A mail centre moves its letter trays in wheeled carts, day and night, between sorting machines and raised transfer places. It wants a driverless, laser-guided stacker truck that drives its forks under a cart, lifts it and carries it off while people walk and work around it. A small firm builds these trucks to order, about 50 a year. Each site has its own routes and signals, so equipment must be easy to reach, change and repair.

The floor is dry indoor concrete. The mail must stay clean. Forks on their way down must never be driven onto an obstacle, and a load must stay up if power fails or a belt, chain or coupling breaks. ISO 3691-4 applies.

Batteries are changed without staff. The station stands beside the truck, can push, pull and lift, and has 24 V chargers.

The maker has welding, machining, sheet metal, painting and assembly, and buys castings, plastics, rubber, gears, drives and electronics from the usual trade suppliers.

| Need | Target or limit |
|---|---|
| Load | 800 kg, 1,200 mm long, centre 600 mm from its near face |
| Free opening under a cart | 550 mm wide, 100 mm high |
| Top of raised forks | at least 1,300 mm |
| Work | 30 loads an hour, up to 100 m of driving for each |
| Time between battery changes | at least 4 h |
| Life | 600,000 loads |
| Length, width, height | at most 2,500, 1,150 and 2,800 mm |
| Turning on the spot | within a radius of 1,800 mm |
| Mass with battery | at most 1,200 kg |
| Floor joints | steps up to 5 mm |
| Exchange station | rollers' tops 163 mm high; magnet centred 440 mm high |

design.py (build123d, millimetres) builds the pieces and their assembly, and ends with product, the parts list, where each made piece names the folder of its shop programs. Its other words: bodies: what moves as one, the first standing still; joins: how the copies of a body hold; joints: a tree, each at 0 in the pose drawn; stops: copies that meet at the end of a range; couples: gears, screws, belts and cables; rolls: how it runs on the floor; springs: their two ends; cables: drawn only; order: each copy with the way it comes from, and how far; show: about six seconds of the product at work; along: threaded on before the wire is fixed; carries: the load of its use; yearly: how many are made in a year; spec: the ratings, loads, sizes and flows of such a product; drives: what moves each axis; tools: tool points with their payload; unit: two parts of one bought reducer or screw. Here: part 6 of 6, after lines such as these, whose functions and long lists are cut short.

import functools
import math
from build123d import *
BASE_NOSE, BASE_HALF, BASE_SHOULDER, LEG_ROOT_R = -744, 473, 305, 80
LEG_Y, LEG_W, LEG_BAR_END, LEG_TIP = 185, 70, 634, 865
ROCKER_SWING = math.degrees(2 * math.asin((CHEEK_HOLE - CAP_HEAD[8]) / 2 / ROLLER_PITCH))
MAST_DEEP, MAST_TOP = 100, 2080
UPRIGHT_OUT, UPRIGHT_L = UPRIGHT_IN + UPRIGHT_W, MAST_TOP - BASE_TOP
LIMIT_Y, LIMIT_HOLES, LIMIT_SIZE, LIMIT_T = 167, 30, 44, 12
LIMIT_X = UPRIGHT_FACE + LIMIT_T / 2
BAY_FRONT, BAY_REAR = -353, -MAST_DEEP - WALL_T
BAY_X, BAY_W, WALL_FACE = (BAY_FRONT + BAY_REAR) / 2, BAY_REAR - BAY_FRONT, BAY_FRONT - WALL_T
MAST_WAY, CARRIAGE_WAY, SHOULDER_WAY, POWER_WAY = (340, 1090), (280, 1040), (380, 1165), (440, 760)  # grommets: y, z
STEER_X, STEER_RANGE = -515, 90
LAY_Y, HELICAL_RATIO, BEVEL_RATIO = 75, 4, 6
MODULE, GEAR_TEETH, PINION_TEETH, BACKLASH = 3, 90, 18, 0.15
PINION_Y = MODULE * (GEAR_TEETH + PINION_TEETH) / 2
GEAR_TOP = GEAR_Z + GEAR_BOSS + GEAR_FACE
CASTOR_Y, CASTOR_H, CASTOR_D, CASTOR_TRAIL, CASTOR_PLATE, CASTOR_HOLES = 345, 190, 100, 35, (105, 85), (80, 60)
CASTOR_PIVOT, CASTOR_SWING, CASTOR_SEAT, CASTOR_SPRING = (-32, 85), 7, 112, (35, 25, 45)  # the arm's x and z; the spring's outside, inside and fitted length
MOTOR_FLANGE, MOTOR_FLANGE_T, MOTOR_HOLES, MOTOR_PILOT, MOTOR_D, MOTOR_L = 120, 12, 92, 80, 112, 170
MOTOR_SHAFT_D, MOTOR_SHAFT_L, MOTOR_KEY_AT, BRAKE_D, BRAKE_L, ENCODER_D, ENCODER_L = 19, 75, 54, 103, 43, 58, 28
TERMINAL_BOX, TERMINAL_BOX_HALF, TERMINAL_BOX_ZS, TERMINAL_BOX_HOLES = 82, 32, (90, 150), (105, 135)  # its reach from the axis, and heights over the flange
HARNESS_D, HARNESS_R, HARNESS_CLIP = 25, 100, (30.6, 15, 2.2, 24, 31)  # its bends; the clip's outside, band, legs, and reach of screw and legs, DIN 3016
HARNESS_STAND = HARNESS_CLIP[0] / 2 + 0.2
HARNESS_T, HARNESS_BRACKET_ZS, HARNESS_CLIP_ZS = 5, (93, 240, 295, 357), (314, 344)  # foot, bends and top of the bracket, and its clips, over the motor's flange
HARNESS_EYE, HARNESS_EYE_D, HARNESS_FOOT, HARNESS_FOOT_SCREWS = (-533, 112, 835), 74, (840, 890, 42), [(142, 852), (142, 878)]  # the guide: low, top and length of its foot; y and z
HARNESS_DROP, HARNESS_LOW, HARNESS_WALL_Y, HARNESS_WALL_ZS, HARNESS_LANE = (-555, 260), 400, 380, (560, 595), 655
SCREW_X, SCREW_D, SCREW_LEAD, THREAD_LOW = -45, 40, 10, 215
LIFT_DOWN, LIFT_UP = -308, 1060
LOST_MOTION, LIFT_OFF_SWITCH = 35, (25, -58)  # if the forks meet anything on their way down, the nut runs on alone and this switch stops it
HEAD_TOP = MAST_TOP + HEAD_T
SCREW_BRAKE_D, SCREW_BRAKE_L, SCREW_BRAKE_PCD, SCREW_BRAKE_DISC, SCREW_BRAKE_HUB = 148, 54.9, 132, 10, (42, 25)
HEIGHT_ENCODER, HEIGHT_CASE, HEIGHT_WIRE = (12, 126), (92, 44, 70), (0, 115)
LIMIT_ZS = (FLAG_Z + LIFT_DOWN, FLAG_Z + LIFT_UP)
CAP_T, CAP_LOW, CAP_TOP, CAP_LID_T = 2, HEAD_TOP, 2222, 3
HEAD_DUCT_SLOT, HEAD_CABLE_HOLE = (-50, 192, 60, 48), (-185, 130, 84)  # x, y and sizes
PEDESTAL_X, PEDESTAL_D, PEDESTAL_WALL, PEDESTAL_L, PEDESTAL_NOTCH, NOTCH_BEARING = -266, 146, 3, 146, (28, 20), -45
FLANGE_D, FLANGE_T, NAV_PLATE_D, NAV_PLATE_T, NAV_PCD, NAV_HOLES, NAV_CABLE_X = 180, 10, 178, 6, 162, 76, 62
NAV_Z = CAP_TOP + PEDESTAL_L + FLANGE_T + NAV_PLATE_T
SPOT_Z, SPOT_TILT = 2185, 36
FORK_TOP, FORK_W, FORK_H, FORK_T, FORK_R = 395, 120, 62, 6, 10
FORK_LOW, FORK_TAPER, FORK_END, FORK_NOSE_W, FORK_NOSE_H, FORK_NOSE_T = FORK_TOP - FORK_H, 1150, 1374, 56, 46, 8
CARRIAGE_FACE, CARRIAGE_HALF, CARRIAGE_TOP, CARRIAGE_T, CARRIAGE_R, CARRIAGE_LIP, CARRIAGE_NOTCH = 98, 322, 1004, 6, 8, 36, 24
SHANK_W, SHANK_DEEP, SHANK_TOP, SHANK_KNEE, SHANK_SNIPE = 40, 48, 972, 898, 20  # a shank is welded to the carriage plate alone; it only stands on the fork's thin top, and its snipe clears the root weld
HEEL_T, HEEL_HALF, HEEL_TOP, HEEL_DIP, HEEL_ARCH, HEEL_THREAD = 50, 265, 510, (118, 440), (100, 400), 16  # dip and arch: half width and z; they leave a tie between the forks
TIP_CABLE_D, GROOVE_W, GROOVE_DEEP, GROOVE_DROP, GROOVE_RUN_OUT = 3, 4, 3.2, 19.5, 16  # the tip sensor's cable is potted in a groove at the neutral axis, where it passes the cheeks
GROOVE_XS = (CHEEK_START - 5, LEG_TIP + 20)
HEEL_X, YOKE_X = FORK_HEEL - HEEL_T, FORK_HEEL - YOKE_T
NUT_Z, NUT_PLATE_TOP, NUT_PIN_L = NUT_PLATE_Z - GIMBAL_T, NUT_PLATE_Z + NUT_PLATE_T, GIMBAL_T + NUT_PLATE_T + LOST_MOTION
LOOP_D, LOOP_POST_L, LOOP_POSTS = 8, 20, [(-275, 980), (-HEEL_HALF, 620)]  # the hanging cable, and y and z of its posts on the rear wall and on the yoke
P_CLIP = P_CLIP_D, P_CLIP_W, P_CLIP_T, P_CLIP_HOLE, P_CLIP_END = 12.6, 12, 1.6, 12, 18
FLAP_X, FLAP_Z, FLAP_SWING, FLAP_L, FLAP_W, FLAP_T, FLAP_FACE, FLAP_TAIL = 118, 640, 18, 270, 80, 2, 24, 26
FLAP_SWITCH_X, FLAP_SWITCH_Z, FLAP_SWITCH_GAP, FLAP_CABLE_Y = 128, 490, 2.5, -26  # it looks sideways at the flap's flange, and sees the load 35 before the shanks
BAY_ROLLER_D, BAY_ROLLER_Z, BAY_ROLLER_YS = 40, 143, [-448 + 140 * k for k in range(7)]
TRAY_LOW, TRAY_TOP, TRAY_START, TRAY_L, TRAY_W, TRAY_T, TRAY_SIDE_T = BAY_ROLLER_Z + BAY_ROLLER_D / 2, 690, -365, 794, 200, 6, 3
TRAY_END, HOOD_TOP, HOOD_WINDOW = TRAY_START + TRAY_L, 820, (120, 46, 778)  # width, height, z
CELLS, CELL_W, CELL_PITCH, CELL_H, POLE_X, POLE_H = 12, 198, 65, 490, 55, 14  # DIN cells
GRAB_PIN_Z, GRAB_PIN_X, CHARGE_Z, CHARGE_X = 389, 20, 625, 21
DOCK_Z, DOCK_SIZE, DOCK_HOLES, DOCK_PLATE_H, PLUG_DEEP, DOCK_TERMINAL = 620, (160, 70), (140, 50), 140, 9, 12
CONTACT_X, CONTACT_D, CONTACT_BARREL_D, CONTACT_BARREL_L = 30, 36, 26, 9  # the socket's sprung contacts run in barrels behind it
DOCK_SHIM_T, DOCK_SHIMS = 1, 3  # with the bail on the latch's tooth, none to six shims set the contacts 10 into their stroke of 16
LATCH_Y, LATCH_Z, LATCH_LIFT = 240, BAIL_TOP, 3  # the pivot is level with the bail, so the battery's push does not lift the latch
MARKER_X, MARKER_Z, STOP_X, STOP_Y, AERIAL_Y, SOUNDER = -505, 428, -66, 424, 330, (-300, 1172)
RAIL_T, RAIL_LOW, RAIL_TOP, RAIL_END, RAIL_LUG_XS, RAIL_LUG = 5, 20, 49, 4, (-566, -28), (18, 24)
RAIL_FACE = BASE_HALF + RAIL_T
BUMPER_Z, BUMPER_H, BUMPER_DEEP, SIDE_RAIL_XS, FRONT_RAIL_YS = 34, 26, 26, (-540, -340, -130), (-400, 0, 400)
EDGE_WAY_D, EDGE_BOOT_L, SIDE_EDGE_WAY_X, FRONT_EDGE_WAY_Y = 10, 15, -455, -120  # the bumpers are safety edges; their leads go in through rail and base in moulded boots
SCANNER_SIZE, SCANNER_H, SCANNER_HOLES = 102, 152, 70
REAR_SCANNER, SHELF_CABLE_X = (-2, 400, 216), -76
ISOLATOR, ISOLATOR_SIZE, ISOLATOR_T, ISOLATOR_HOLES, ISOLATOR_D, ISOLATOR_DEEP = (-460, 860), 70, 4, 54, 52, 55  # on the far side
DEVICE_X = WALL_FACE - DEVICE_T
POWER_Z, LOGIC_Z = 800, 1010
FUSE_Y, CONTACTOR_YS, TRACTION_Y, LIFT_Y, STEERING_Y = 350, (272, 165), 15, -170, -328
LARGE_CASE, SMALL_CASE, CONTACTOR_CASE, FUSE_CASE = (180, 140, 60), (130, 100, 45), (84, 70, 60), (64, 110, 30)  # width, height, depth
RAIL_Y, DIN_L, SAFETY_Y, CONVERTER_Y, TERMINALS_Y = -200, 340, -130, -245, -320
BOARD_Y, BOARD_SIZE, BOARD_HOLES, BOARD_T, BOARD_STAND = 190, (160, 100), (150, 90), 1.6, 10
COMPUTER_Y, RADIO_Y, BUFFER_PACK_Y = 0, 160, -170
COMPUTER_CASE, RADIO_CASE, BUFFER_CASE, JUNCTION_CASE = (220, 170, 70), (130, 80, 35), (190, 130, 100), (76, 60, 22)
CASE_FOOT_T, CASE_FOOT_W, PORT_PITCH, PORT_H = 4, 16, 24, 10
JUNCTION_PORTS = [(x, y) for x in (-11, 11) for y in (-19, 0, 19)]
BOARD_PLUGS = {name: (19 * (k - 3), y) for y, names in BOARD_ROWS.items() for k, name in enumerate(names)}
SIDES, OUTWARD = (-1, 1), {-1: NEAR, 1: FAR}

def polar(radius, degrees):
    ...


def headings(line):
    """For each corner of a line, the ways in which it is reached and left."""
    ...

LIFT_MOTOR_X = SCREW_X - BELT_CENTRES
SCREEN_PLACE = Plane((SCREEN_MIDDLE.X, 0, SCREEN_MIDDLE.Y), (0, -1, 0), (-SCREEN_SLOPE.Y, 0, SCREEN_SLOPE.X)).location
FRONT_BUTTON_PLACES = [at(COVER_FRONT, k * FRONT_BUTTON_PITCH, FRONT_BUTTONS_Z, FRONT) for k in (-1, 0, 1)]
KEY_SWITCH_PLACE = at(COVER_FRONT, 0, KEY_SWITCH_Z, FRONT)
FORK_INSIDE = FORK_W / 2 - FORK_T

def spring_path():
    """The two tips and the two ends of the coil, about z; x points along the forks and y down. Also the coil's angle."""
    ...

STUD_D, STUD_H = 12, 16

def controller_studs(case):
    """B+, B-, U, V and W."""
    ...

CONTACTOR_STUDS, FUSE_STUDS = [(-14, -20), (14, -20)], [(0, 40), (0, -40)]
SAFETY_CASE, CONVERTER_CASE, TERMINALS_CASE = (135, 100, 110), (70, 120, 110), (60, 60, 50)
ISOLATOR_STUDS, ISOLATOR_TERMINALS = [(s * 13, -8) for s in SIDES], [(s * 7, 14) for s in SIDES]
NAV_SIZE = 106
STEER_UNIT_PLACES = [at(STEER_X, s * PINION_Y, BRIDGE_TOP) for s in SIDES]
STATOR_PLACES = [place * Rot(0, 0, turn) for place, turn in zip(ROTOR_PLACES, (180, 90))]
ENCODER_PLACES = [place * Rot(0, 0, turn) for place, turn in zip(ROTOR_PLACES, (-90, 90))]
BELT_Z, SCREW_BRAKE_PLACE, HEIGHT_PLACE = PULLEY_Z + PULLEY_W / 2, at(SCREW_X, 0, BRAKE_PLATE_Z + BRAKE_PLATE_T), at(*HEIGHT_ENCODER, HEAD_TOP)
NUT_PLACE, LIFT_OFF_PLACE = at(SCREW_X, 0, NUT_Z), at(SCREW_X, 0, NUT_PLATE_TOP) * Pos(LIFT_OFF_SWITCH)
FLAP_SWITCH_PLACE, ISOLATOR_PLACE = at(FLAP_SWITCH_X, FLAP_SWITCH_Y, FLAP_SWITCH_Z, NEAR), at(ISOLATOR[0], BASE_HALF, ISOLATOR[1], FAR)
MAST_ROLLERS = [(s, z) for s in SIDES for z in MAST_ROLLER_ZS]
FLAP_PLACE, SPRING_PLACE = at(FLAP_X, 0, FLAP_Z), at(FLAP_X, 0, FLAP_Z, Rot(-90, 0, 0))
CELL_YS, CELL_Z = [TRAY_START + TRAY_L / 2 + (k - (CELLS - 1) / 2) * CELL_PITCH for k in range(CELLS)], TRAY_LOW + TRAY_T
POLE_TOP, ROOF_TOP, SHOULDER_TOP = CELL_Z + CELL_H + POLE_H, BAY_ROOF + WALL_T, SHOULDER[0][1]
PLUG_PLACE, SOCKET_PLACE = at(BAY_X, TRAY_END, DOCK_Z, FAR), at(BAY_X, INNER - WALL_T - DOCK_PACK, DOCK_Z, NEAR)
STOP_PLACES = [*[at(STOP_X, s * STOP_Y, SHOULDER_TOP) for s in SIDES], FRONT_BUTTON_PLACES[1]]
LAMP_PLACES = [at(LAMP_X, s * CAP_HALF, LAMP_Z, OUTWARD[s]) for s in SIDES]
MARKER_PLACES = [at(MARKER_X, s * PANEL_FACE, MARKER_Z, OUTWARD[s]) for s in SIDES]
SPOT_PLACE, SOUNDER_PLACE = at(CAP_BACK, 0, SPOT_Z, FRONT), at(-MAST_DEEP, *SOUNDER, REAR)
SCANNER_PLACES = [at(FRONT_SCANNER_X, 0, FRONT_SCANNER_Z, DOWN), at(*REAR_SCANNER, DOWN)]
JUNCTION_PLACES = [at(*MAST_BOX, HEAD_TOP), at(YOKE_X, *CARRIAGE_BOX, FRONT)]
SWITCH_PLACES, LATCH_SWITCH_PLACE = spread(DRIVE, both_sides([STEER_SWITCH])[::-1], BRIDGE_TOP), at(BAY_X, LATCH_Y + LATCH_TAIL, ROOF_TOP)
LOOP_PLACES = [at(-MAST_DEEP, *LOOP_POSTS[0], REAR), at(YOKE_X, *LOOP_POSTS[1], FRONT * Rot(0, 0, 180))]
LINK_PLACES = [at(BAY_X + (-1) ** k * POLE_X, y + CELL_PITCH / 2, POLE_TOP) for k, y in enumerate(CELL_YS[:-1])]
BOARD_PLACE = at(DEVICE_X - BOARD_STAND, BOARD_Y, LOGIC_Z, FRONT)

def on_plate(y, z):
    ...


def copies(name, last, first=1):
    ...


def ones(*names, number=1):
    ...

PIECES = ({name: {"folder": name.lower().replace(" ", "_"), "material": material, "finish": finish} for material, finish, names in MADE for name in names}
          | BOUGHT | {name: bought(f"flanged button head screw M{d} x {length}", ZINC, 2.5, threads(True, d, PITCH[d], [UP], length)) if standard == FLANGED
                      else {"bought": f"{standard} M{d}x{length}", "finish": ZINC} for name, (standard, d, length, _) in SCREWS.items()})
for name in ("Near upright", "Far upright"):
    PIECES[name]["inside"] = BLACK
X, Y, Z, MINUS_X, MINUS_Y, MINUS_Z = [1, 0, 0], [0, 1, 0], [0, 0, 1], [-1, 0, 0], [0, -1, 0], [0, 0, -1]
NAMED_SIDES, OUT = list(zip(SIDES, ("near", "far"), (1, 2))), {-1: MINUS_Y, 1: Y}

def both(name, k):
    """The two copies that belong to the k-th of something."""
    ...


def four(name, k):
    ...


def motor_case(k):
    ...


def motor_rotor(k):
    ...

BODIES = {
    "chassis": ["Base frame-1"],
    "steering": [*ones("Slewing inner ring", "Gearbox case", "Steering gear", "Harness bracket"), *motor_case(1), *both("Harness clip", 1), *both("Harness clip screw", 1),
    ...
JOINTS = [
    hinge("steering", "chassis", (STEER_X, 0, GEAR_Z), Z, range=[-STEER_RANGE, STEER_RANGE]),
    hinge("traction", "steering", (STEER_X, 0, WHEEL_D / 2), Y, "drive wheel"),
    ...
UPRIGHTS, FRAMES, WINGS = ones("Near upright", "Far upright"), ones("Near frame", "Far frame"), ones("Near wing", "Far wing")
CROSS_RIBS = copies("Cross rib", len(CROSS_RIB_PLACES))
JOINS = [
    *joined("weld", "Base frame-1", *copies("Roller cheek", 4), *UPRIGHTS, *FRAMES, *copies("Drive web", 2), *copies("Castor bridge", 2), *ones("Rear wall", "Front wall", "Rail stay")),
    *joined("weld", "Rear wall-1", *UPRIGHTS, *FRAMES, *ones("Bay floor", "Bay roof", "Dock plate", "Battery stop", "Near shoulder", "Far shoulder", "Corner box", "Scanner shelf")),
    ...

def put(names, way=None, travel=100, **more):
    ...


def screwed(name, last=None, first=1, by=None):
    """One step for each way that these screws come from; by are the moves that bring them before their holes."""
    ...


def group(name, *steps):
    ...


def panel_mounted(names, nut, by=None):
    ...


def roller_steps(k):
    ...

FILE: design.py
def leg_steps(k):
    plates = [group(f"rocker plate {n}", put(f"Rocker-{n}"), put(f"Rocker bush-{n}", Y, 20)) for n in (2 * k - 1, 2 * k)]
    return [*plates, *roller_steps(2 * k - 1), *roller_steps(2 * k),
            put(f"@rocker plate {2 * k - 1}", Z), put(f"Rocker pin-{2 * k - 1}", MINUS_Y, 30), put(f"@rocker plate {2 * k}", Z), put(f"Rocker pin-{2 * k}", Y, 30),
            *screwed("Pin set screw", 2 * k, 2 * k - 1), put(f"@load roller {2 * k - 1}", Z), put(f"@load roller {2 * k}", Z), *screwed("Axle screw", 4 * k, 4 * k - 3, [[0, 0, 100]])]


def steering_unit_steps(k, name):
    return [group(f"steering unit {k}", put(f"Steering bridge-{k}"), put(ones(name, name + " shaft"), Z, 70), *screwed("Steering flange screw", 4 * k, 4 * k - 3),
                  put(f"Key-{k + 2}", Y, 20), put(f"Pinion-{k}", MINUS_Z, 50), put(f"Pinion washer-{k}", MINUS_Z, 20), *screwed("Pinion screw", k, k),
                  put(f"Proximity switch-{k}", Z, 30), *screwed("Steering stop screw", k, k)),
            put(f"@steering unit {k}", Z, 300)]


def motor_steps(k):
    return group(f"motor {k}", put(motor_case(k) + motor_rotor(k)), put(f"Key-{k}", X, 20))


def clip_steps(k, way):
    return [put(f"Cable post-{k}", way, 10), put(f"Cable clip-{k}", way, 20), *screwed("Cable clip screw", k, k)]


def wing_steps(s, side, k):
    return [group(f"{side} wing", put(WINGS[k - 1]), put(copies("Wing insert", 5 * k, 5 * k - 4), OUT[s], 20), put(f"Wing cheek-{k}", OUT[-s], 20), put(f"Side seal-{k}", OUT[s], 20)),
            put(f"@{side} wing", (-0.8, 0, 0.6), 900), *screwed("Wing screw", 5 * k, 5 * k - 4)]


ORDER = [
    # The chassis is welded
    put("Base frame-1"), put(copies("Roller cheek", 4), Z), put(copies("Leg end", 2), Z), put(UPRIGHTS, Z), put(copies("Duct lip", 4), Z, 2100), put("Rear wall-1", MINUS_X), put("Front wall-1", Z),
    put("Bay floor-1", Z, 1300), put(ones("Dock plate", "Battery stop"), Y), put("Bay roof-1", Z, 400), put(copies("Drive web", 2), Z), put(copies("Drive bearer", 2), Z), put(copies("Castor bridge", 2), Z),
    put("Rail stay-1", Y), put("Corner box-1", X), put("Scanner shelf-1", X), put(ones("Near shoulder", "Far shoulder"), X), put("Near frame-1", MINUS_Y), put("Far frame-1", Y), put(four("Tab", 1) + both("Tab", 4), MINUS_X),
    # Load rollers and castors
    *leg_steps(1), *leg_steps(2), put(copies("Castor shim", 2), MINUS_Z, 200),
    *[put(ones("Castor plate", "Castor fork", "Castor arm", "Castor spring", "Castor wheel", number=k), MINUS_Z, 200) for k in (1, 2)], *screwed("Castor screw"), *screwed("Earth screw"),
    # Battery bay
    group("roller bed", put("Roller bed-1"), put("Bed cover-1", Z, 20), *[put(ones("Bay roller axle", "Bay roller", number=k), Z, 60) for k in range(1, len(BAY_ROLLER_YS) + 1)], *screwed("Bay roller screw")),
    put("@roller bed", MINUS_Y, 1000), *screwed("Bed screw", by=[[0, 0, 60], [0, -1000, 0]]), put(copies("Battery guide", 2), MINUS_Y, 1000), *screwed("Guide screw"),
    *[put(shim, MINUS_Y, 1000) for shim in copies("Dock shim", DOCK_SHIMS)], put("Dock socket-1", MINUS_Y, 1000), *screwed("Dock socket screw"),
    put(copies("Battery buffer washer", 2), MINUS_Y, 30), put(copies("Battery buffer", 2), MINUS_Y, 30), group("latch", put("Latch-1"), put("Latch pad-1", MINUS_Y), put("Latch spacer-1", MINUS_X), put("Latch spacer-2", X)),
    put(copies("Grommet", 6), X, 20), put("Grommet-7", MINUS_X, 20), put("Small grommet-1", Z, 20),
    # Drive unit
    group("drive plate", put("Drive plate-1"), put(both("Tab", 3), Z)), put(copies("Drive plate dowel", 2), Z, 30), put("@drive plate", Z), *screwed("Drive plate screw"),
    put(ones("Slewing outer ring", "Slewing inner ring"), Z), *screwed("Slewing screw"),
    group("gearbox", put(ones("Gearbox case", "Gearbox input", "Gearbox lay shaft", "Gearbox output")), put(ones("Wheel centre", "Wheel tyre"), MINUS_Y), *screwed("Wheel screw")),
    put("@gearbox", MINUS_Z, 350), put("Steering gear-1", Z), *screwed("Gear screw"), *screwed("Steering dog"), motor_steps(1), put("@motor 1", Z), *screwed("Traction motor screw"),
    put(copies("Pillar", 8), Z), *steering_unit_steps(1, "Steering motor"), *steering_unit_steps(2, "Steering encoder"), put(copies("Pillar washer", 8), Z, 20), *screwed("Pillar screw"),
    # Skirt and scanners
    put("Plinth-1", MINUS_X), put("Skirt-1", MINUS_X), *screwed("Plinth screw"), *screwed("Skirt screw"),
    group("front scanner", put("Scanner brow-1"), put("Brow lid-1", Z), put(ones("Safety scanner", "Scanner window"), MINUS_Z), *screwed("Front scanner screw")),
    put("@front scanner", MINUS_X, 150), *screwed("Brow screw"),
    put(ones("Safety scanner", "Scanner window", number=2), X, 150), *screwed("Rear scanner screw"),
    # Electrics
    group("device plate", put("Device plate-1"), put([*ones("Fuse", "Steering controller", "DIN rail"), *copies("Contactor", 2), *copies("Motor controller", 2), *copies("Standoff", 4)], MINUS_X),
          *screwed("Device screw"), *screwed("DIN rail screw"), put("IO board-1", MINUS_X), *screwed("Board screw"), *[put(name, MINUS_Y, 400) for name in ones("Safety controller", "Converter", "Terminals")]),
    put(ones("Computer", "Radio", "Buffer pack"), Z, 300), *screwed("Roof screw"), put(copies("Aerial", 2), Z, 30), put(copies("Aerial nut", 2), path=[[0, 0, -70], [200, 0, 0]]),
    put("Sounder-1", path=[[24, 0, 0], [0, 0, -80], [200, 0, 0]]), put("Panel nut-11", path=[[-30, 0, 0], [0, 0, 200]]),
    *[step for k in (1, 2) for step in panel_mounted(ones("Stop button", "Stop button head", number=k), k, [200, 0, 0])],
    put("@device plate", MINUS_X, 400), *screwed("Device plate screw"),
    put("Harness guide-1", MINUS_X, 200), *screwed("Harness guide screw"), put("Grommet-8", MINUS_Y, 20), put(both("Harness clip", 2), MINUS_X, 20), *screwed("Harness clip screw", 4, 3),
    group("harness bracket", put("Harness bracket-1"), put(both("Harness clip", 1), X, 20), *screwed("Harness clip screw", 2)), put("@harness bracket", Z, 300), *screwed("Harness bracket screw"),
    put(ones("Isolator", "Isolator knob"), Y), *screwed("Isolator screw"),
    # The battery rolls in; its latch is laid on the bail, and the rods are pushed through the walls from outside
    group("battery", put("Battery tray-1"), put("Tray side-1", MINUS_X), put("Tray side-2", X), put("Battery bail-1", Z), put("Battery handle-1", MINUS_Y), put("Cell-1", Z, 600),
          put("Cell-2", path=[[0, 2 * CELL_PITCH, 0], [0, 0, 700]]), *[put(cell, Z, 600) for cell in copies("Cell", CELLS, 3)], put([*copies("Cell link", len(LINK_PLACES)), "Cell fuse-1"], Z, 40),
          put(["Grab plate-1", *copies("Centring pin", 2), *ones("Plus charge socket", "Minus charge socket")], MINUS_Y), *screwed("Grab plate screw"), put("Dock plug-1", Y), *screwed("Dock plug screw")),
    put("@battery", MINUS_Y, 1000), put("@latch", path=[[0, 0, 30], [0, -1000, 0]]), put(copies("Latch rod", 2), X, 300),
    put(both("Latch rod washer", 1), MINUS_X, 20), put(both("Latch rod washer", 2), X, 20), *screwed("Latch rod screw"), put("Latch switch-1", Z, 60),
    # Carriage and lift
    put("Screw foot-1", Z), *screwed("Foot screw"), put(copies("Buffer", 2), Z, 30), put(copies("Limit switch", 2), X), *screwed("Limit switch screw"), put(copies("Mast strip", 2), X, 120),
    group("lift screw", put(ones("Ball screw", "Ball nut", "Catch nut")), put(ones("Foot inner ring", "Foot outer ring"), MINUS_Z, 40), put("Foot circlip-1", MINUS_Z, 30),
          put(copies("Nut pin", 2), Z, 20), *screwed("Ball nut screw"), put("Nut gimbal-1", Z, 1550)),
    group("carriage", put("Heel beam-1"), put(copies("Fork", 2), X), put(copies("Fork doubler", 4), MINUS_Z), put(copies("Fork tip", 2), X), put(copies("Fork nose", 2), X),
          put("Yoke-1", Z), put(copies("Roller plate", 2), MINUS_X), put("Nut plate-1", MINUS_X, 200), put("Lift flag-1", Y),
          put("Carriage plate-1", path=[[60, 0, 0], [0, 0, 100]]), *screwed("Carriage screw"), put(copies("Fork shank", 2), Z, 700),  # the forks are welded in a jig at the legs' centres; their roots are finished before the doublers and the plate go on
          put(copies("Tip sensor", 2), X, 60), put("Flap grommet-1", X, 20), put("Switch bracket-1", X), *screwed("Switch bracket screw"), put("Flap switch-1", MINUS_Y, 30),
          put("Flap bracket-1", X), *screwed("Bracket screw"), put("Flap spring-1", X), put("Flap-1", X), put("Flap pin-1", path=[[0, 92, 0], [100, 0, 0]]), put(copies("Flap clip", 2), Z, 20),
          *[put(both("Stub shim", k), OUT[s], 20) for s, _, k in NAMED_SIDES], *[put(ones("Mast roller stub", "Mast roller", number=k), OUT[s], 30) for k, (s, _) in enumerate(MAST_ROLLERS, 1)],
          *[put(both("Stub cap", k), OUT[-s], 20) for s, _, k in NAMED_SIDES], *screwed("Stub screw"), put("Lift-off switch-1", Z, 40), *screwed("Wire screw"),
          put("Junction box-2", MINUS_X, 40), *screwed("Junction box screw", 8, 5), *clip_steps(2, MINUS_X)),
    # The screw stands in its foot, and the carriage is lowered over it onto the nut
    *clip_steps(1, X), put("@lift screw", path=[[0, 0, 60], [300, 0, 0]]), put("@carriage", Z, 2100), put(copies("Nut pin washer", 2), Z, 20), *screwed("Nut pin screw"),
    put("Mast guard-1", MINUS_X), *screwed("Guard screw"), motor_steps(2),
    # On the bench the lower cone is laid in its cup and the seal pressed in behind it, as in a wheel hub; the head then slides down over the screw
    group("head", put("Head plate-1"), put(four("Tab", 3), Z), put(copies("Buffer", 4, 3), MINUS_Z, 30), put("Bearing housing-1", Z), *screwed("Housing screw"), put("Grease nipple-1", X, 20),
          put("Taper cup-1", MINUS_Z, 40), put("Taper cup-2", Z, 40), put("Taper cone-1", MINUS_Z, 40), put("Shaft seal-1", MINUS_Z, 20),
          put("@motor 2", MINUS_Z), *screwed("Lift motor screw"), put(copies("Lift motor washer", 4), Z, 20), put(copies("Lift motor nut", 4), Z, 20),
          put(ones("Junction box", "Height encoder"), Z), *screwed("Junction box screw", 4), *screwed("Height encoder screw")),
    put("Seal ring-1", Z, 180), put("@head", Z, 350), *screwed("Head screw"),
    put("Taper cone-2", Z), put("Seal ring-2", Z), put("Shaft seal-2", Z), put("Lock nut-1", Z), put("Screw key-1", X, 20),
    group("belt drive", put("Screw pulley-1"), put("Motor pulley-1", Z), put("Belt-1", in_place="wound")),  # the endless belt is laid round both pulleys
    put("@belt drive", Z), *screwed("Hub set screw"), put(copies("Brake pillar", 4), Z), put("Brake plate-1", Z), *screwed("Brake plate screw"),
    put(ones("Screw brake", "Screw brake rotor"), Z), *screwed("Brake screw"), put("Brake hub washer-1", Z, 40), *screwed("Brake hub screw"),
    group("motor cover", put("Motor cover-1"), put("Motor cover floor-1", MINUS_Z)), put("@motor cover", MINUS_X, 250), *screwed("Motor cover screw"),
    group("navigation", put("Navigation plate-1"), put(ones("Navigation base", "Navigation case", "Navigation window"), Z), *screwed("Navigation screw")),
    group("cap", put("Cap lid-1"), put("Cap band-1", MINUS_Z), put("Cap back-1", MINUS_X), put("Pedestal-1", Z), put("Pedestal flange-1", Z), *panel_mounted("Status lamp-1", 6), *panel_mounted("Status lamp-2", 7),
          put("@navigation", Z), *screwed("Navigation plate screw"), *panel_mounted(ones("Spot lamp", "Spot lens"), 8)),
    put("@cap", Z, 150), *screwed("Cap screw"),
    # Covers
    *[step for side in NAMED_SIDES for step in wing_steps(*side)],
    group("centre cover", put("Centre cover-1"), put(CROSS_RIBS[:-1], X, 40), put(CROSS_RIBS[-1], MINUS_Z, 40), put("Edge rib-1", MINUS_Y, 20), put("Edge rib-2", Y, 20),
          put(copies("Crest seal", 2), (-0.8, 0, 0.6)), put("Screen-1", Plane(SCREEN_PLACE).z_dir, 60), *screwed("Screen screw"),
          put(copies("Screen nut", 4), -Plane(SCREEN_PLACE).z_dir, 20),
          *panel_mounted("Reset button-1", 3), *panel_mounted(ones("Stop button", "Stop button head", number=3), 4), *panel_mounted("Pendant socket-1", 5), *panel_mounted("Key switch-1", 12)),
    put("@centre cover", (-0.8, 0, 0.6), 900), *screwed("Centre cover screw"), *screwed("Cover tail screw", by=[[0, 0, 200]]),
    *[group(f"{side} panel", put(f"{side.title()} panel-1"), *panel_mounted(f"Marker lamp-{k}", 8 + k)) for _, side, k in NAMED_SIDES],
    put("Front rail-1", MINUS_X), put("Side rail-1", MINUS_Y), put("Side rail-2", Y), *screwed("Rail screw"), put("Front bumper-1", MINUS_X), put("Side bumper-1", MINUS_Y), put("Side bumper-2", Y),
    put("@near panel", MINUS_Y), put("@far panel", Y), *screwed("Panel screw"), put("Bay plate-1", MINUS_Y), *screwed("Bay plate screw"), put(copies("Docking pad", 2), MINUS_Y), *screwed("Pad screw"),
]


# ---------------------------------------------------------------- cables; the covers hide their ways
def rounded(corners, radius):
    """Points and headings along a run whose corners are bent to radius."""
    corners = [Vector(c) for c in corners]
    ways = [(b - a).normalized() for a, b in zip(corners, corners[1:])]
    points = [(corners[0], ways[0])]
    for corner, u, v in zip(corners[1:], ways, ways[1:]):
        reach = radius * math.tan(math.radians(u.get_angle(v)) / 2)
        points += [(corner - u * reach, u), (corner + v * reach, v)] * (reach > 1)
    points.append((corners[-1], ways[-1]))
    return [(p, u) for k, (p, u) in enumerate(points) if k == 0 or (p - points[k - 1][0]).dot(u) > 0.5]


def run(body, d, corners, radius=None):
    return [[body, [round(c, 1) for c in p], [round(c, 3) for c in u]] for p, u in rounded(corners, radius or 3.4 * d)]


def lead(point, x=None, y=None, z=None):
    """A terminal, and the corner at which its cable first turns."""
    return [Vector(point), Vector([there if there is not None else here for here, there in zip(Vector(point), (x, y, z))])]


def cable(d, start, *corners, finish="black rubber", body="chassis"):
    return {"d": d, "finish": finish, "through": run(body, d, [*start, *corners[:-1], *corners[-1][::-1]])}


def loop(d, body, moving, fixed, finish="black rubber"):
    """It hangs free between its run on a moving body and its run on the chassis."""
    return {"d": d, "finish": finish, "through": run(body, d, moving) + run("chassis", d, fixed)}


def spot(place, x=0, y=0, z=0):
    return (place * Pos(x, y, z)).position


def stud(case, y, place, side=0):
    """The top of a stud, or with side its upper or lower flank."""
    return spot(on_plate(y, POWER_Z), place[0], place[1] + side * STUD_D / 2, case[2] + STUD_H / (2 if side else 1))


def controller(y, terminal, side=0):
    case = SMALL_CASE if y == STEERING_Y else LARGE_CASE
    return stud(case, y, controller_studs(case)["+-UVW".index(terminal)], side)


def socket(case, y, offset=0):
    return spot(on_plate(y + offset, POWER_Z), 0, case[1] / 2 - 14, case[2] + 12)


def plug(name, x):
    return lead(spot(BOARD_PLACE, *BOARD_PLUGS[name], BOARD_T), x)


def rail_terminal(case, y, offset, z, deep=60):
    return lead((DEVICE_X - deep, y + offset, LOGIC_Z + math.copysign(case[1] / 2, z - LOGIC_Z)), z=z)


def port(case, y, steps, z):
    return lead((BAY_X + steps * PORT_PITCH, y, ROOF_TOP + case[2] + PORT_H), z=z)


def junction(box, k, **corner):
    return lead(spot(JUNCTION_PLACES[box], *JUNCTION_PORTS[k], JUNCTION_CASE[2] + PORT_H), **corner)


def over_wall(y, z, x=-420):
    """From the roof into the front compartment, through the front wall's window or over its top."""
    return [(BAY_FRONT + 20, y, z), (x, y, z)]


def up_mast(s, x, dy, dz, top):
    """From the roof through a grommet, in at the strip's slot and up the duct."""
    y, z, duct = s * MAST_WAY[0] + dy, MAST_WAY[1] + dz, s * (UPRIGHT_OUT + 6)
    return [(BAY_REAR - 70, y, z), (x, y, z), (x, duct, z), (x, duct, top)]


def through_rear_wall(way, s, dy, dz, x):
    return [(x, s * way[0] + dy, way[1] + dz), (BAY_REAR - 60, s * way[0] + dy, way[1] + dz)]


RED, ORANGE, SIGNAL, POWER_D = "#b8322a plastic", "#d9701e plastic", "grey plastic", 11  # 35 mm2
safety, converter, terminals = (functools.partial(rail_terminal, case, y) for case, y in ((SAFETY_CASE, SAFETY_Y), (CONVERTER_CASE, CONVERTER_Y), (TERMINALS_CASE, TERMINALS_Y)))
computer, radio = functools.partial(port, COMPUTER_CASE, COMPUTER_Y), functools.partial(port, RADIO_CASE, RADIO_Y)
MINUS_POLE, PLUS_POLE = ((BAY_X - POLE_X, y, POLE_TOP) for y in (CELL_YS[0], CELL_YS[-1]))
FUSE_IN, FUSE_OUT = (stud(FUSE_CASE, FUSE_Y, place) for place in FUSE_STUDS[::-1])
CONTACTS = [stud(CONTACTOR_CASE, y, place) for y in CONTACTOR_YS for place in CONTACTOR_STUDS]
STEER_SOCKET, ENCODER_SOCKET = spot(STEER_UNIT_PLACES[0], 49, 0, 197), spot(STEER_UNIT_PLACES[1], 43, 0, 82)
MOTOR_ENCODERS = [spot(place, ENCODER_D / 2 + 12, 0, MOTOR_L + BRAKE_L + 16) for place in ENCODER_PLACES]
CAP_LANE, LOOP_BEND, HEEL_LANE, FORK_LANE = HEAD_TOP + 85, 393, HEEL_X - 10, FORK_TOP - GROOVE_DROP
LOOP_CLIPS = [spot(place, -P_CLIP_HOLE, 0, LOOP_POST_L + P_CLIP_D / 2 + 0.2) for place in LOOP_PLACES]


HARNESS_TOP, HARNESS_X = GEAR_TOP + HARNESS_BRACKET_ZS[-1], WALL_FACE - HARNESS_STAND
HARNESS_WAY = [(STEER_X, 0, HARNESS_TOP), (STEER_X, 0, HARNESS_EYE[2]), (*HARNESS_DROP, HARNESS_EYE[2]), (*HARNESS_DROP, HARNESS_LOW),
               *[(HARNESS_X, HARNESS_WALL_Y, z) for z in (HARNESS_LOW, HARNESS_WALL_ZS[0], HARNESS_LANE)], (HARNESS_X, HARNESS_WALL_Y - HARNESS_R, HARNESS_LANE)]


def strand(d, bearing):
    """The corners of a lead that lies against the harness's skin, at that bearing where it leaves the steering axis."""
    points = [Vector(HARNESS_WAY[0]) + polar((HARNESS_D - d) / 2, bearing)]
    for corner, (u, v) in zip(HARNESS_WAY[1:], headings(HARNESS_WAY)[1:]):
        points.append(points[-1] + u * ((Vector(corner) - points[-1]).dot(u + v) / u.dot(u + v)))
    return points


def in_harness(d, bearing, start, join_z, leave, corners, finish):
    """From the motor into the harness at the height join_z, round its loop, and along the wall until it turns off toward leave."""
    *free, wall, lane = strand(d, bearing)
    x, y, z = (there if there is not None else here for here, there in zip(lane, leave))
    moving, hanging = run("steering", d, [*start, (free[0].X, free[0].Y, join_z), free[0]]), run("chassis", d, free, HARNESS_R)[2:]
    fixed = run("chassis", POWER_D, [free[-1], wall, lane])[1:] + run("chassis", d, [lane, (lane.X, y, lane.Z), (x, y, z), *corners])[1:]
    return {"d": d, "finish": finish, "through": moving + hanging + fixed}


def up_pedestal(s):
    x, y, z = PEDESTAL_X + NAV_CABLE_X, s * 12, NAV_Z + 34
    return [(PEDESTAL_X, y, CAP_LANE), (PEDESTAL_X, y, CAP_TOP + 20), (x, y, CAP_TOP + 100), (x, y, z - 18), (x + 82, y, z - 18), (x + 82, y, z + 30), lead((PEDESTAL_X + NAV_SIZE / 2 + 18, y, z), x + 32)]


def along_fork(s):
    """Against the flange on the +y side: in its groove past the cheeks, then on top of the doubler; behind the heel beam it turns away from the leg's root and rises."""
    flange, z, (start, end) = s * LEG_Y + FORK_INSIDE, FORK_LANE, GROOVE_XS
    lane, sunk = flange - TIP_CABLE_D / 2 - 0.1, flange + GROOVE_DEEP - TIP_CABLE_D / 2 - 0.1
    return [lead((FORK_END + FORK_NOSE_T - 40, s * LEG_Y, FORK_TOP - FORK_NOSE_H / 2), FORK_END - 70), (FORK_TAPER - 20, lane, z), (end + 10, lane, z), (end - 3, sunk, z),
            (start + 3, sunk, z), (start - 10, lane, z), (HEEL_LANE, lane, z), *[(HEEL_LANE, lane + 22, up) for up in (z, HEEL_TOP)]]


def isolator(point, z):
    """The flank of a stud or terminal that faces the height z."""
    centre = spot(ISOLATOR_PLACE, *point, -ISOLATOR_DEEP - STUD_H / 2)
    return lead(centre + (0, 0, math.copysign(4, z - centre.Z)), z=z)


def dock_lead(half, s, z):
    return lead(spot(half, s * CONTACT_X, DOCK_SIZE[1] / 2 + 15, DOCK_TERMINAL - POWER_D / 2), z=z)


def side_edge(s):
    return [*lead((SIDE_EDGE_WAY_X, s * (RAIL_FACE - EDGE_BOOT_L), BUMPER_Z), y=s * 430), (SIDE_EDGE_WAY_X, s * 430, 600)]


# Supply rails
#   Power, 24 V, 160 A steady and 250 A peak: twelve cells with a 250 A fuse in their middle, dock, lockable isolator, 200 A fuse, two contactors in series, then the three controllers (35 mm2; steering 6 mm2).
#   Logic, 24 V, 10 A, for which a low battery gives 13 A: from the fuse holder's 15 A tap over the 20 A terminals to the converter, which the 7 Ah buffer pack backs while the battery is out.
#   The isolator's second pole parts the buffer pack too; the key switch turns the converter off, and with it contactors and brake coils.
#   The converter feeds the safety controller (2 A, and 1.7 A for the screw's brake), the computer with screen and radio (2.5 A) and the I/O board (3.4 A, fused at 5 A). The board makes its own 5 V.
# Drivers and inputs
#   Traction and lift motors: a 100 A controller each, three 35 mm2 phases; their encoders go to the same controllers, and the traction encoder's second channel to the safety controller.
#   Their spring brakes, 1.1 A each: two MOSFET outputs of the I/O board, fed through the safety controller; an 18 V clamp on each makes it drop at once.
#   The traction motor's phases, brake lead and two encoder leads cross the steering joint in one loop that is clamped at both ends, so no twist reaches a lug.
#   The screw's brake: a clamped output of the safety controller. It drops at rest, at a stop, and when the height encoder and the lift motor's encoder disagree, as they do if the belt breaks.
#   Steering motor: the 25 A controller, three 4 mm2 phases and a Hall cable; the absolute encoder goes to the safety controller, which allows 0.05 m/s when steered over 15 degrees.
#   Three stop buttons, reset, pendant, both safety scanners, three safety edges and the upper limit switch: inputs of the safety controller, whose outputs hold both contactor coils.
#   Steering dogs, latch switch and lower limit switch: inputs of the I/O board. Markers and sounder: its outputs.
#   The CAN line runs from the board over the three motor controllers to the safety controller, which reads both junction boxes by CANopen Safety.
#   It runs at 250 kbit/s and is terminated in those two boxes, which are its farthest ends.
#   Mast junction box (24 V and CAN from the board): lamps, spot, height encoder and the navigation scanner's supply; the scanner's Ethernet goes to the computer.
#   Carriage junction box (24 V and CAN through the hanging loop): fork tip sensors, flap switch and lift-off switch. There is no fan.
# Fixed runs are tied to adhesive bases every 200 mm, and each lead ends in a keyed plug or a lug; ties and plugs are not drawn
CABLES = [
    # Battery
    cable(POWER_D, lead(PLUS_POLE, z=760), dock_lead(PLUG_PLACE, -1, 760), finish=RED, body="battery"),
    cable(POWER_D, lead(MINUS_POLE, z=725), dock_lead(PLUG_PLACE, 1, 725), body="battery"),
    *[cable(8, lead((BAY_X + s * CHARGE_X, TRAY_START - 12, CHARGE_Z + 22), z=HOOD_WINDOW[2] + 6), lead(pole, z=HOOD_WINDOW[2] + 6), body="battery") for s, pole in zip(SIDES, (MINUS_POLE, PLUS_POLE))],
    # Power
    cable(POWER_D, dock_lead(SOCKET_PLACE, 1, 769), (-395, 451, 769), isolator(ISOLATOR_STUDS[0], 769), finish=RED),
    cable(POWER_D, isolator(ISOLATOR_STUDS[1], 790), lead(FUSE_IN, -480), finish=RED),
    cable(POWER_D, dock_lead(SOCKET_PLACE, -1, 751), (-500, 451, 751), lead(controller(TRACTION_Y, "-"), -500)),
    *[cable(POWER_D, lead(a, -480), lead(b, -480), finish=RED) for a, b in ((FUSE_OUT, CONTACTS[0]), CONTACTS[1:3], (CONTACTS[3], controller(TRACTION_Y, "+")))],
    *[cable(POWER_D, lead(controller(TRACTION_Y, pole, -1), z=z), lead(controller(LIFT_Y, pole, -1), z=z), finish=finish) for pole, z, finish in (("+", 695, RED), ("-", 678, "black rubber"))],
    *[cable(6, lead(controller(LIFT_Y, pole, 1), z=z), lead(controller(STEERING_Y, pole, 1), -434, z=z), finish=finish) for pole, z, finish in (("+", 796, RED), ("-", 808, "black rubber"))],
    # Traction: fine-stranded torsion cables in one harness, which twists and swings freely between its two pairs of clips; from the guide on it is drawn as if fixed
    *[in_harness(POWER_D, bearing, lead(spot(STATOR_PLACES[0], 70, y, TERMINAL_BOX_ZS[1]), z=590), 642, (-466, controller(TRACTION_Y, phase).Y, None), [controller(TRACTION_Y, phase) - (2, 0, 3)], ORANGE)
      for bearing, y, phase in ((-60, 20, "U"), (180, 0, "V"), (60, -20, "W"))],
    in_harness(5, 0, lead(spot(STATOR_PLACES[0], -42, 0, MOTOR_L + BRAKE_L), z=625), 660, (-420, 218, None), plug("traction brake", -420)[::-1], "black rubber"),
    in_harness(6, -120, [*lead(MOTOR_ENCODERS[0] + (0, 0, 3), y=-64), (STEER_X, -64, 630)], 658, (None, 0, 715), [(-462, 0, 715), *lead(socket(LARGE_CASE, TRACTION_Y, -25), -462)[::-1]], SIGNAL),
    in_harness(5, 120, [*lead(MOTOR_ENCODERS[0] + (4, 0, -4), y=-76), (-505, -76, 622), (-505, 32, 610), (-520, 32, 644)], 660, (-472, -74, None), [(-472, -74, 875), *safety(56, 915, 85)[::-1]], SIGNAL),
    # Steering
    *[cable(5, lead(STEER_SOCKET + (0, 0, 5 * k), -435), lead(controller(STEERING_Y, phase, -1), z=660 - 10 * k), finish=ORANGE) for k, phase in zip((-1, 0, 1), "UVW")],
    cable(5, lead(STEER_SOCKET + (0, -5, 0), -445), (-470, -310, 660), lead(socket(SMALL_CASE, STEERING_Y, 16), -470), finish=SIGNAL),
    cable(6, lead(ENCODER_SOCKET, -400), (-400, PINION_Y, 620), (-400, -96, 620), (-480, -96, 620), (-480, -96, 875), safety(45, 920, 95), finish=SIGNAL),
    *[cable(5, lead(spot(SWITCH_PLACES[k - 1], z=24), z=900), plug(f"{side} dog", -576), finish=SIGNAL) for _, side, k in NAMED_SIDES],
    # Lift
    *[cable(POWER_D, lead(controller(LIFT_Y, phase), -490), (-490, -346, 1165 + 12 * k), (-310, -346, 1165 + 12 * k), *up_mast(-1, -46 + 12 * k, -6, 12 * k, HEAD_TOP + 28),
            (LIFT_MOTOR_X + 18 * k, -HEAD_CABLE_HOLE[1] + 4, HEAD_TOP + 28), lead(spot(STATOR_PLACES[1], TERMINAL_BOX, -18 * k, 120), y=4 - HEAD_CABLE_HOLE[1])) for k, phase in zip((-1, 0, 1), "UVW")],
    cable(5, plug("lift brake", -405), *over_wall(-120, 1165, -405)[::-1], (-270, -331, 1140), *up_mast(-1, -75, 9, -6, HEAD_TOP + 22), (LIFT_MOTOR_X - 20, -152, HEAD_TOP + 22),
          lead(spot(STATOR_PLACES[1], 47.5, 20, MOTOR_L + 25), y=-152)),
    cable(6, lead(socket(LARGE_CASE, LIFT_Y, -25), -510), (-510, -320, 1130), (-440, -331, 1175), (-310, -331, 1175), *up_mast(-1, -68, 9, 6, HEAD_TOP + 22), (LIFT_MOTOR_X, -155, HEAD_TOP + 22),
          lead(MOTOR_ENCODERS[1], y=-155), finish=SIGNAL),
    cable(5, lead((LIMIT_X, LIMIT_Y + LIMIT_SIZE / 4, LIMIT_ZS[0]), y=CARRIAGE_WAY[0]), *through_rear_wall(CARRIAGE_WAY, 1, 0, 0, LIMIT_X), *over_wall(245, 1150, -405), plug("lower limit", -405)),
    cable(5, lead((LIMIT_X, LIMIT_Y, LIMIT_ZS[1] + LIMIT_SIZE / 2), z=HEAD_TOP + 22), *up_mast(1, -30, 4, 3, HEAD_TOP + 22)[::-1], (-280, 130, 1190), *over_wall(40, 1190, -430), safety(-12, 1190, 85), finish="white plastic"),
    cable(5, lead(spot(SCREW_BRAKE_PLACE, 0, SCREW_BRAKE_D / 2, SCREW_BRAKE_L / 2), y=150), (SCREW_X, 150, HEAD_TOP + 22), *up_mast(1, SCREW_X, 12, 8, HEAD_TOP + 22)[::-1], (-260, 130, 1205),
          *over_wall(25, 1205, -400), safety(-12, 1205, 30)),
    cable(5, lead(spot(HEIGHT_PLACE, z=HEIGHT_CASE[2] + PORT_H), z=CAP_LANE + 15), junction(0, 2, z=CAP_LANE + 15), finish=SIGNAL),
    loop(1, "carriage", [(*HEIGHT_WIRE, z) for z in (NUT_PLATE_TOP + 5, NUT_PLATE_TOP + 50)], [(*HEIGHT_WIRE, z) for z in (MAST_TOP, HEAD_TOP)], "steel"),  # the height encoder's wire, which it reels in
    # Logic supply and CAN line
    cable(5, lead(FUSE_OUT + (8, 0, STUD_D / 2), z=925), terminals(20, 925, 30), finish=RED),
    cable(5, lead(controller(STEERING_Y, "-"), -455), (-455, -335, 880), terminals(-15, 930, 30)),
    cable(7, terminals(0, 1100, 30), converter(-22, 1100, 30)),
    cable(6, port(BUFFER_CASE, BUFFER_PACK_Y, -0.5, 1228), (-241, 330, 1228), (-410, 370, 1150), isolator(ISOLATOR_TERMINALS[0], 1000)),
    cable(6, isolator(ISOLATOR_TERMINALS[1], 980), (-485, 360, 1110), (-485, CONVERTER_Y, 1110), converter(0, 1110, 45)),
    cable(5, lead(spot(KEY_SWITCH_PLACE, z=-45), -570), (-560, CONVERTER_Y + 20, 925), converter(20, 925)),
    cable(6, converter(22, 1100, 80), safety(-56, 1100, 80)),
    cable(6, converter(15, 1185), *over_wall(-140, 1185)[::-1], computer(-3, 1185)),
    cable(6, safety(56, 935, 30), (-410, 100, 935), plug("supply", -410)),
    cable(5, safety(10, 1140, 45), computer(-1, 1140), finish=SIGNAL),
    cable(5, computer(0, 1150), *over_wall(130, 1150, -400), plug("computer", -400), finish=SIGNAL),
    cable(5, plug("controllers", -470), lead(socket(LARGE_CASE, TRACTION_Y, 8), -470), finish=SIGNAL),
    cable(5, lead(socket(LARGE_CASE, TRACTION_Y, -8), -460), lead(socket(LARGE_CASE, LIFT_Y, 25), -460), finish=SIGNAL),
    cable(5, lead(socket(LARGE_CASE, LIFT_Y), -460), lead(socket(SMALL_CASE, STEERING_Y), -460), finish=SIGNAL),
    cable(5, lead(socket(SMALL_CASE, STEERING_Y, -16), -475), (-475, SAFETY_Y - 12, 885), safety(-12, 885, 30), finish=SIGNAL),
    # Stop circuit
    *[cable(5, safety(34 - 22 * k, 905 - 10 * k), (-460, y - 50, 905 - 10 * k), lead(socket(CONTACTOR_CASE, y), -460)) for k, y in enumerate(CONTACTOR_YS)],
    *[cable(6, lead(spot(STOP_PLACES[k - 1], z=-47), z=SHOULDER_WAY[1] - 8), *through_rear_wall(SHOULDER_WAY, s, 0, -8, STOP_X), (-280, s * 120, 1200), *over_wall(s * 100, 1200, -430), safety(s * 34, 1150))
      for s, _, k in NAMED_SIDES],

    *[cable(6, lead(spot(place, z=-behind), -550), (-520, SAFETY_Y - 34 + 22 * k, 915), safety(22 * k - 34, 915, 85)) for k, (place, behind) in enumerate(zip(FRONT_BUTTON_PLACES, (40, 47, 24)))],
    cable(7, lead(spot(SCANNER_PLACES[0], 38, SCANNER_SIZE / 2, 60), y=-165), (-580, -165, 180), (-580, -245, 180), (-580, -245, 880), safety(-56, 900)),
    cable(7, lead(spot(SCANNER_PLACES[1], -SCANNER_SIZE / 2, 0, 30), REAR_SCANNER[0] + SHELF_CABLE_X), (REAR_SCANNER[0] + SHELF_CABLE_X, REAR_SCANNER[1], 900), *through_rear_wall(MAST_WAY, 1, 10, -8, -60), (-280, 150, 1215), *over_wall(70, 1215, -440), safety(56, 1130, 85)),
    cable(4, side_edge(-1), (-520, -400, 900), (-520, SAFETY_Y - 56, 935), safety(-56, 935, 30)),
    cable(4, side_edge(1), (-595, 380, 720), (-595, 380, 915), (-595, SAFETY_Y + 34, 930), safety(34, 930, 75)),
    cable(4, lead((BASE_NOSE - RAIL_T + EDGE_BOOT_L, FRONT_EDGE_WAY_Y, BUMPER_Z), -652), (-652, FRONT_EDGE_WAY_Y, 160), (-595, -170, 160), (-595, -255, 160), (-595, -255, 890), safety(-34, 890, 30)),
    # Screen, radio, signals
    cable(7, [spot(SCREEN_PLACE, 0, 40, -40), spot(SCREEN_PLACE, 0, 40, -75)], *over_wall(0, 1165, -410)[::-1][:1], computer(-2, 1165)),
    cable(6, computer(2, 1120), radio(0, 1120), finish=SIGNAL),
    *[cable(4, lead((STOP_X, s * AERIAL_Y, SHOULDER_TOP - 12), z=SHOULDER_WAY[1] + 8), *through_rear_wall(SHOULDER_WAY, s, -s * 8, 8, STOP_X), radio(-s, SHOULDER_WAY[1] + 8)) for s in SIDES],
    cable(5, lead(spot(SOUNDER_PLACE, z=-22), -170), (-280, 60, 1176), *over_wall(145, 1176, -410), plug("sounder", -410)),
    cable(5, lead(spot(LATCH_SWITCH_PLACE, z=24), z=1190), (-280, 190, 1190), *over_wall(160, 1190, -420), plug("latch", -420), finish=SIGNAL),
    *[cable(4, lead(spot(MARKER_PLACES[k - 1], z=-14), y=s * 420), (-525, s * 420, 890), plug(f"{side} marker", -525)) for s, side, k in NAMED_SIDES],
    # Mast head
    cable(8, plug("mast", -415), *over_wall(265, 1160, -415)[::-1], *up_mast(1, -66, -6, -6, CAP_LANE), junction(0, 5, z=CAP_LANE)),
    cable(5, computer(3, 1140), (-215, 334, 1125), *up_mast(1, -75, -6, 8, CAP_LANE - 10), *up_pedestal(-1)),
    cable(5, junction(0, 1, z=CAP_LANE), *up_pedestal(1)),
    *[cable(4, lead(spot(LAMP_PLACES[k - 1], z=-22), y=s * 175), junction(0, 2 + k, z=CAP_LANE - 15)) for s, _, k in NAMED_SIDES],
    cable(4, lead(spot(SPOT_PLACE, z=-22), -300), junction(0, 0, z=SPOT_Z)),
    # Carriage
    # The loop hangs free between its two clips, 1020 long, and rolls at a radius of 66 as the carriage moves; its legs are drawn as if fixed
    loop(LOOP_D, "carriage", [*junction(1, 5, x=10), (10, -221, 770), *[(LOOP_CLIPS[1].X, LOOP_CLIPS[1].Y, z) for z in (770, LOOP_BEND)]],
         [(LOOP_CLIPS[0].X, LOOP_CLIPS[0].Y, LOOP_BEND), *through_rear_wall(CARRIAGE_WAY, -1, CARRIAGE_WAY[0] + LOOP_CLIPS[0].Y, 0, LOOP_CLIPS[0].X), (-200, -CARRIAGE_WAY[0], 1210), (-290, 20, 1210), *over_wall(115, 1210, -435), *plug("carriage", -435)[::-1]]),
    cable(TIP_CABLE_D, *along_fork(-1), (20, -112, 572), (20, -231, 572), (27, -231, 640), junction(1, 4, x=27), body="carriage"),
    cable(TIP_CABLE_D, *along_fork(1), (27, 225, 600), (27, -199, 600), junction(1, 0, x=27), body="carriage"),
    cable(5, lead(spot(FLAP_SWITCH_PLACE, z=24), y=FLAP_CABLE_Y), (27, FLAP_CABLE_Y, FLAP_SWITCH_Z), (27, -60, 585), (27, -221, 585), junction(1, 3, x=27), body="carriage"),
    cable(4, lead(spot(LIFT_OFF_PLACE, z=24), z=775), *[(17, y, z) for y, z in ((LIFT_OFF_SWITCH[1], 775), (LIFT_OFF_SWITCH[1], 625), (-199, 625))], junction(1, 1, x=17), body="carriage"),
]

SPRING_TIPS = [list((SPRING_PLACE * Pos(tip)).position) for tip in spring_path()[0]]
LOAD_CENTRE, PAYLOAD = CARRIAGE_FACE + SHANK_DEEP + 600, 800

product = {
    "name": "Compact laser-guided stacker",
    "yearly": 50,
    "pieces": PIECES,
    "bodies": BODIES,
    "joins": JOINS,
    "joints": JOINTS,
    "stops": [{"joint": "lift", "at": LIFT_DOWN, "between": ["Roller plate-1", "Buffer-1"]}, {"joint": "lift", "at": LIFT_UP, "between": ["Roller plate-1", "Buffer-3"]},
              {"joint": "lift-off", "at": 0, "between": ["Nut plate-1", "Nut gimbal-1"]}, {"joint": "lift-off", "at": LOST_MOTION, "between": ["Nut plate-1", "Nut pin washer-1"]},
              {"joint": "flap", "at": 0, "between": ["Flap-1", "Carriage plate-1"]}, {"joint": "flap", "at": FLAP_SWING, "between": ["Flap-1", "Carriage plate-1"]},
              {"joint": "latch", "at": 0, "between": ["Latch-1", "Latch rod-2"]}, {"joint": "latch", "at": LATCH_LIFT, "between": ["Latch pad-1", "Bay plate-1"]},
              {"joint": "battery", "at": 0, "between": ["Battery tray-1", "Battery buffer-1"]},
              *[{"joint": f"{side} castor arm", "at": end, "between": ones("Castor arm", "Castor fork", number=k)} for _, side, k in NAMED_SIDES for end in (0, CASTOR_SWING)],
              *[{"joint": f"{side} rocker", "at": s * ROCKER_SWING, "between": [f"Axle screw-{4 * k}", f"Roller cheek-{2 * k}"]} for _, side, k in NAMED_SIDES for s in SIDES]],
    "couples": [{"follows": "lay shaft", "drive": "traction", "ratio": BEVEL_RATIO, "between": ["Gearbox lay shaft-1", "Gearbox output-1"], "unit": True},
                {"follows": "traction rotor", "drive": "lay shaft", "ratio": -HELICAL_RATIO, "between": ["Gearbox input-1", "Gearbox lay shaft-1"], "unit": True},
                *[{"follows": name, "drive": "steering", "ratio": -GEAR_TEETH / PINION_TEETH, "between": [f"Pinion-{k}", "Steering gear-1"]} for k, name in ((1, "steering pinion"), (2, "encoder pinion"))],
                {"follows": "lift screw", "drive": "lift", "ratio": -360 / SCREW_LEAD, "between": ["Ball screw-1", "Ball nut-1"], "unit": True},
                {"follows": "lift rotor", "drive": "lift screw", "between": ["Motor pulley-1", "Screw pulley-1"], "belt": "Belt-1"}],
    "drives": [{"joint": "steering", "by": ["Steering motor-1", "Steering motor shaft-1"], "rated": 185, "peak": 400, "speed": 60},  # 1.27 N m through 35:1 and 5:1, at 85%
               {"joint": "traction", "by": ["Motor stator-1", "Motor rotor-1"], "rated": 130, "peak": 320, "speed": 750, "brake": True},  # 5.7 N m through 24:1, at 95%
               {"joint": "lift", "by": ["Motor stator-2", "Motor rotor-2"], "rated": 10100, "peak": 20000, "speed": 152, "brake": True}],  # 5.7 N m through belt and screw, at 86%
    "tools": [{"on": "Fork-1", "at": [LOAD_CENTRE, 0, FORK_TOP], "payload_kg": PAYLOAD}],
    "rolls": {"along": X, "driven_by": "traction",
              "wheels": [["traction", "Wheel tyre-1"], *[[f"load roller {k}", f"Roller tyre-{k}"] for k in range(1, 5)], *[[f"{side} castor wheel", f"Castor wheel-{k}"] for _, side, k in NAMED_SIDES]]},
    "springs": [{"copy": "Flap spring-1", "from": ["carriage", SPRING_TIPS[0]], "to": ["flap", SPRING_TIPS[1]]},
                *[{"copy": f"Castor spring-{k}", "from": [f"{side} castor fork", [STEER_X + CASTOR_TRAIL, s * CASTOR_Y, CASTOR_SEAT + CASTOR_SPRING[2]]],
                   "to": [f"{side} castor arm", [STEER_X + CASTOR_TRAIL, s * CASTOR_Y, CASTOR_SEAT]]} for s, side, k in NAMED_SIDES]],
    "cables": CABLES,
    "order": ORDER,
    "show": [{"move": {"lift": LIFT_DOWN}, "seconds": 1}, {"move": {"traction": 360, "flap": FLAP_SWING}, "seconds": 1.2}, {"move": {"lift": 700}, "seconds": 1.6},
             {"move": {"traction": 0}, "seconds": 1.2}, {"move": {"steering": STEER_RANGE}, "seconds": 0.7}, {"move": {"steering": 0, "lift": 0, "flap": 0}, "seconds": 1.3}],
    "carries": [{"on": ["Fork-1", "Fork-2"], "newtons": 9.81 * PAYLOAD}],
    "spec": {"grams": 900000, "volts": 24},
}
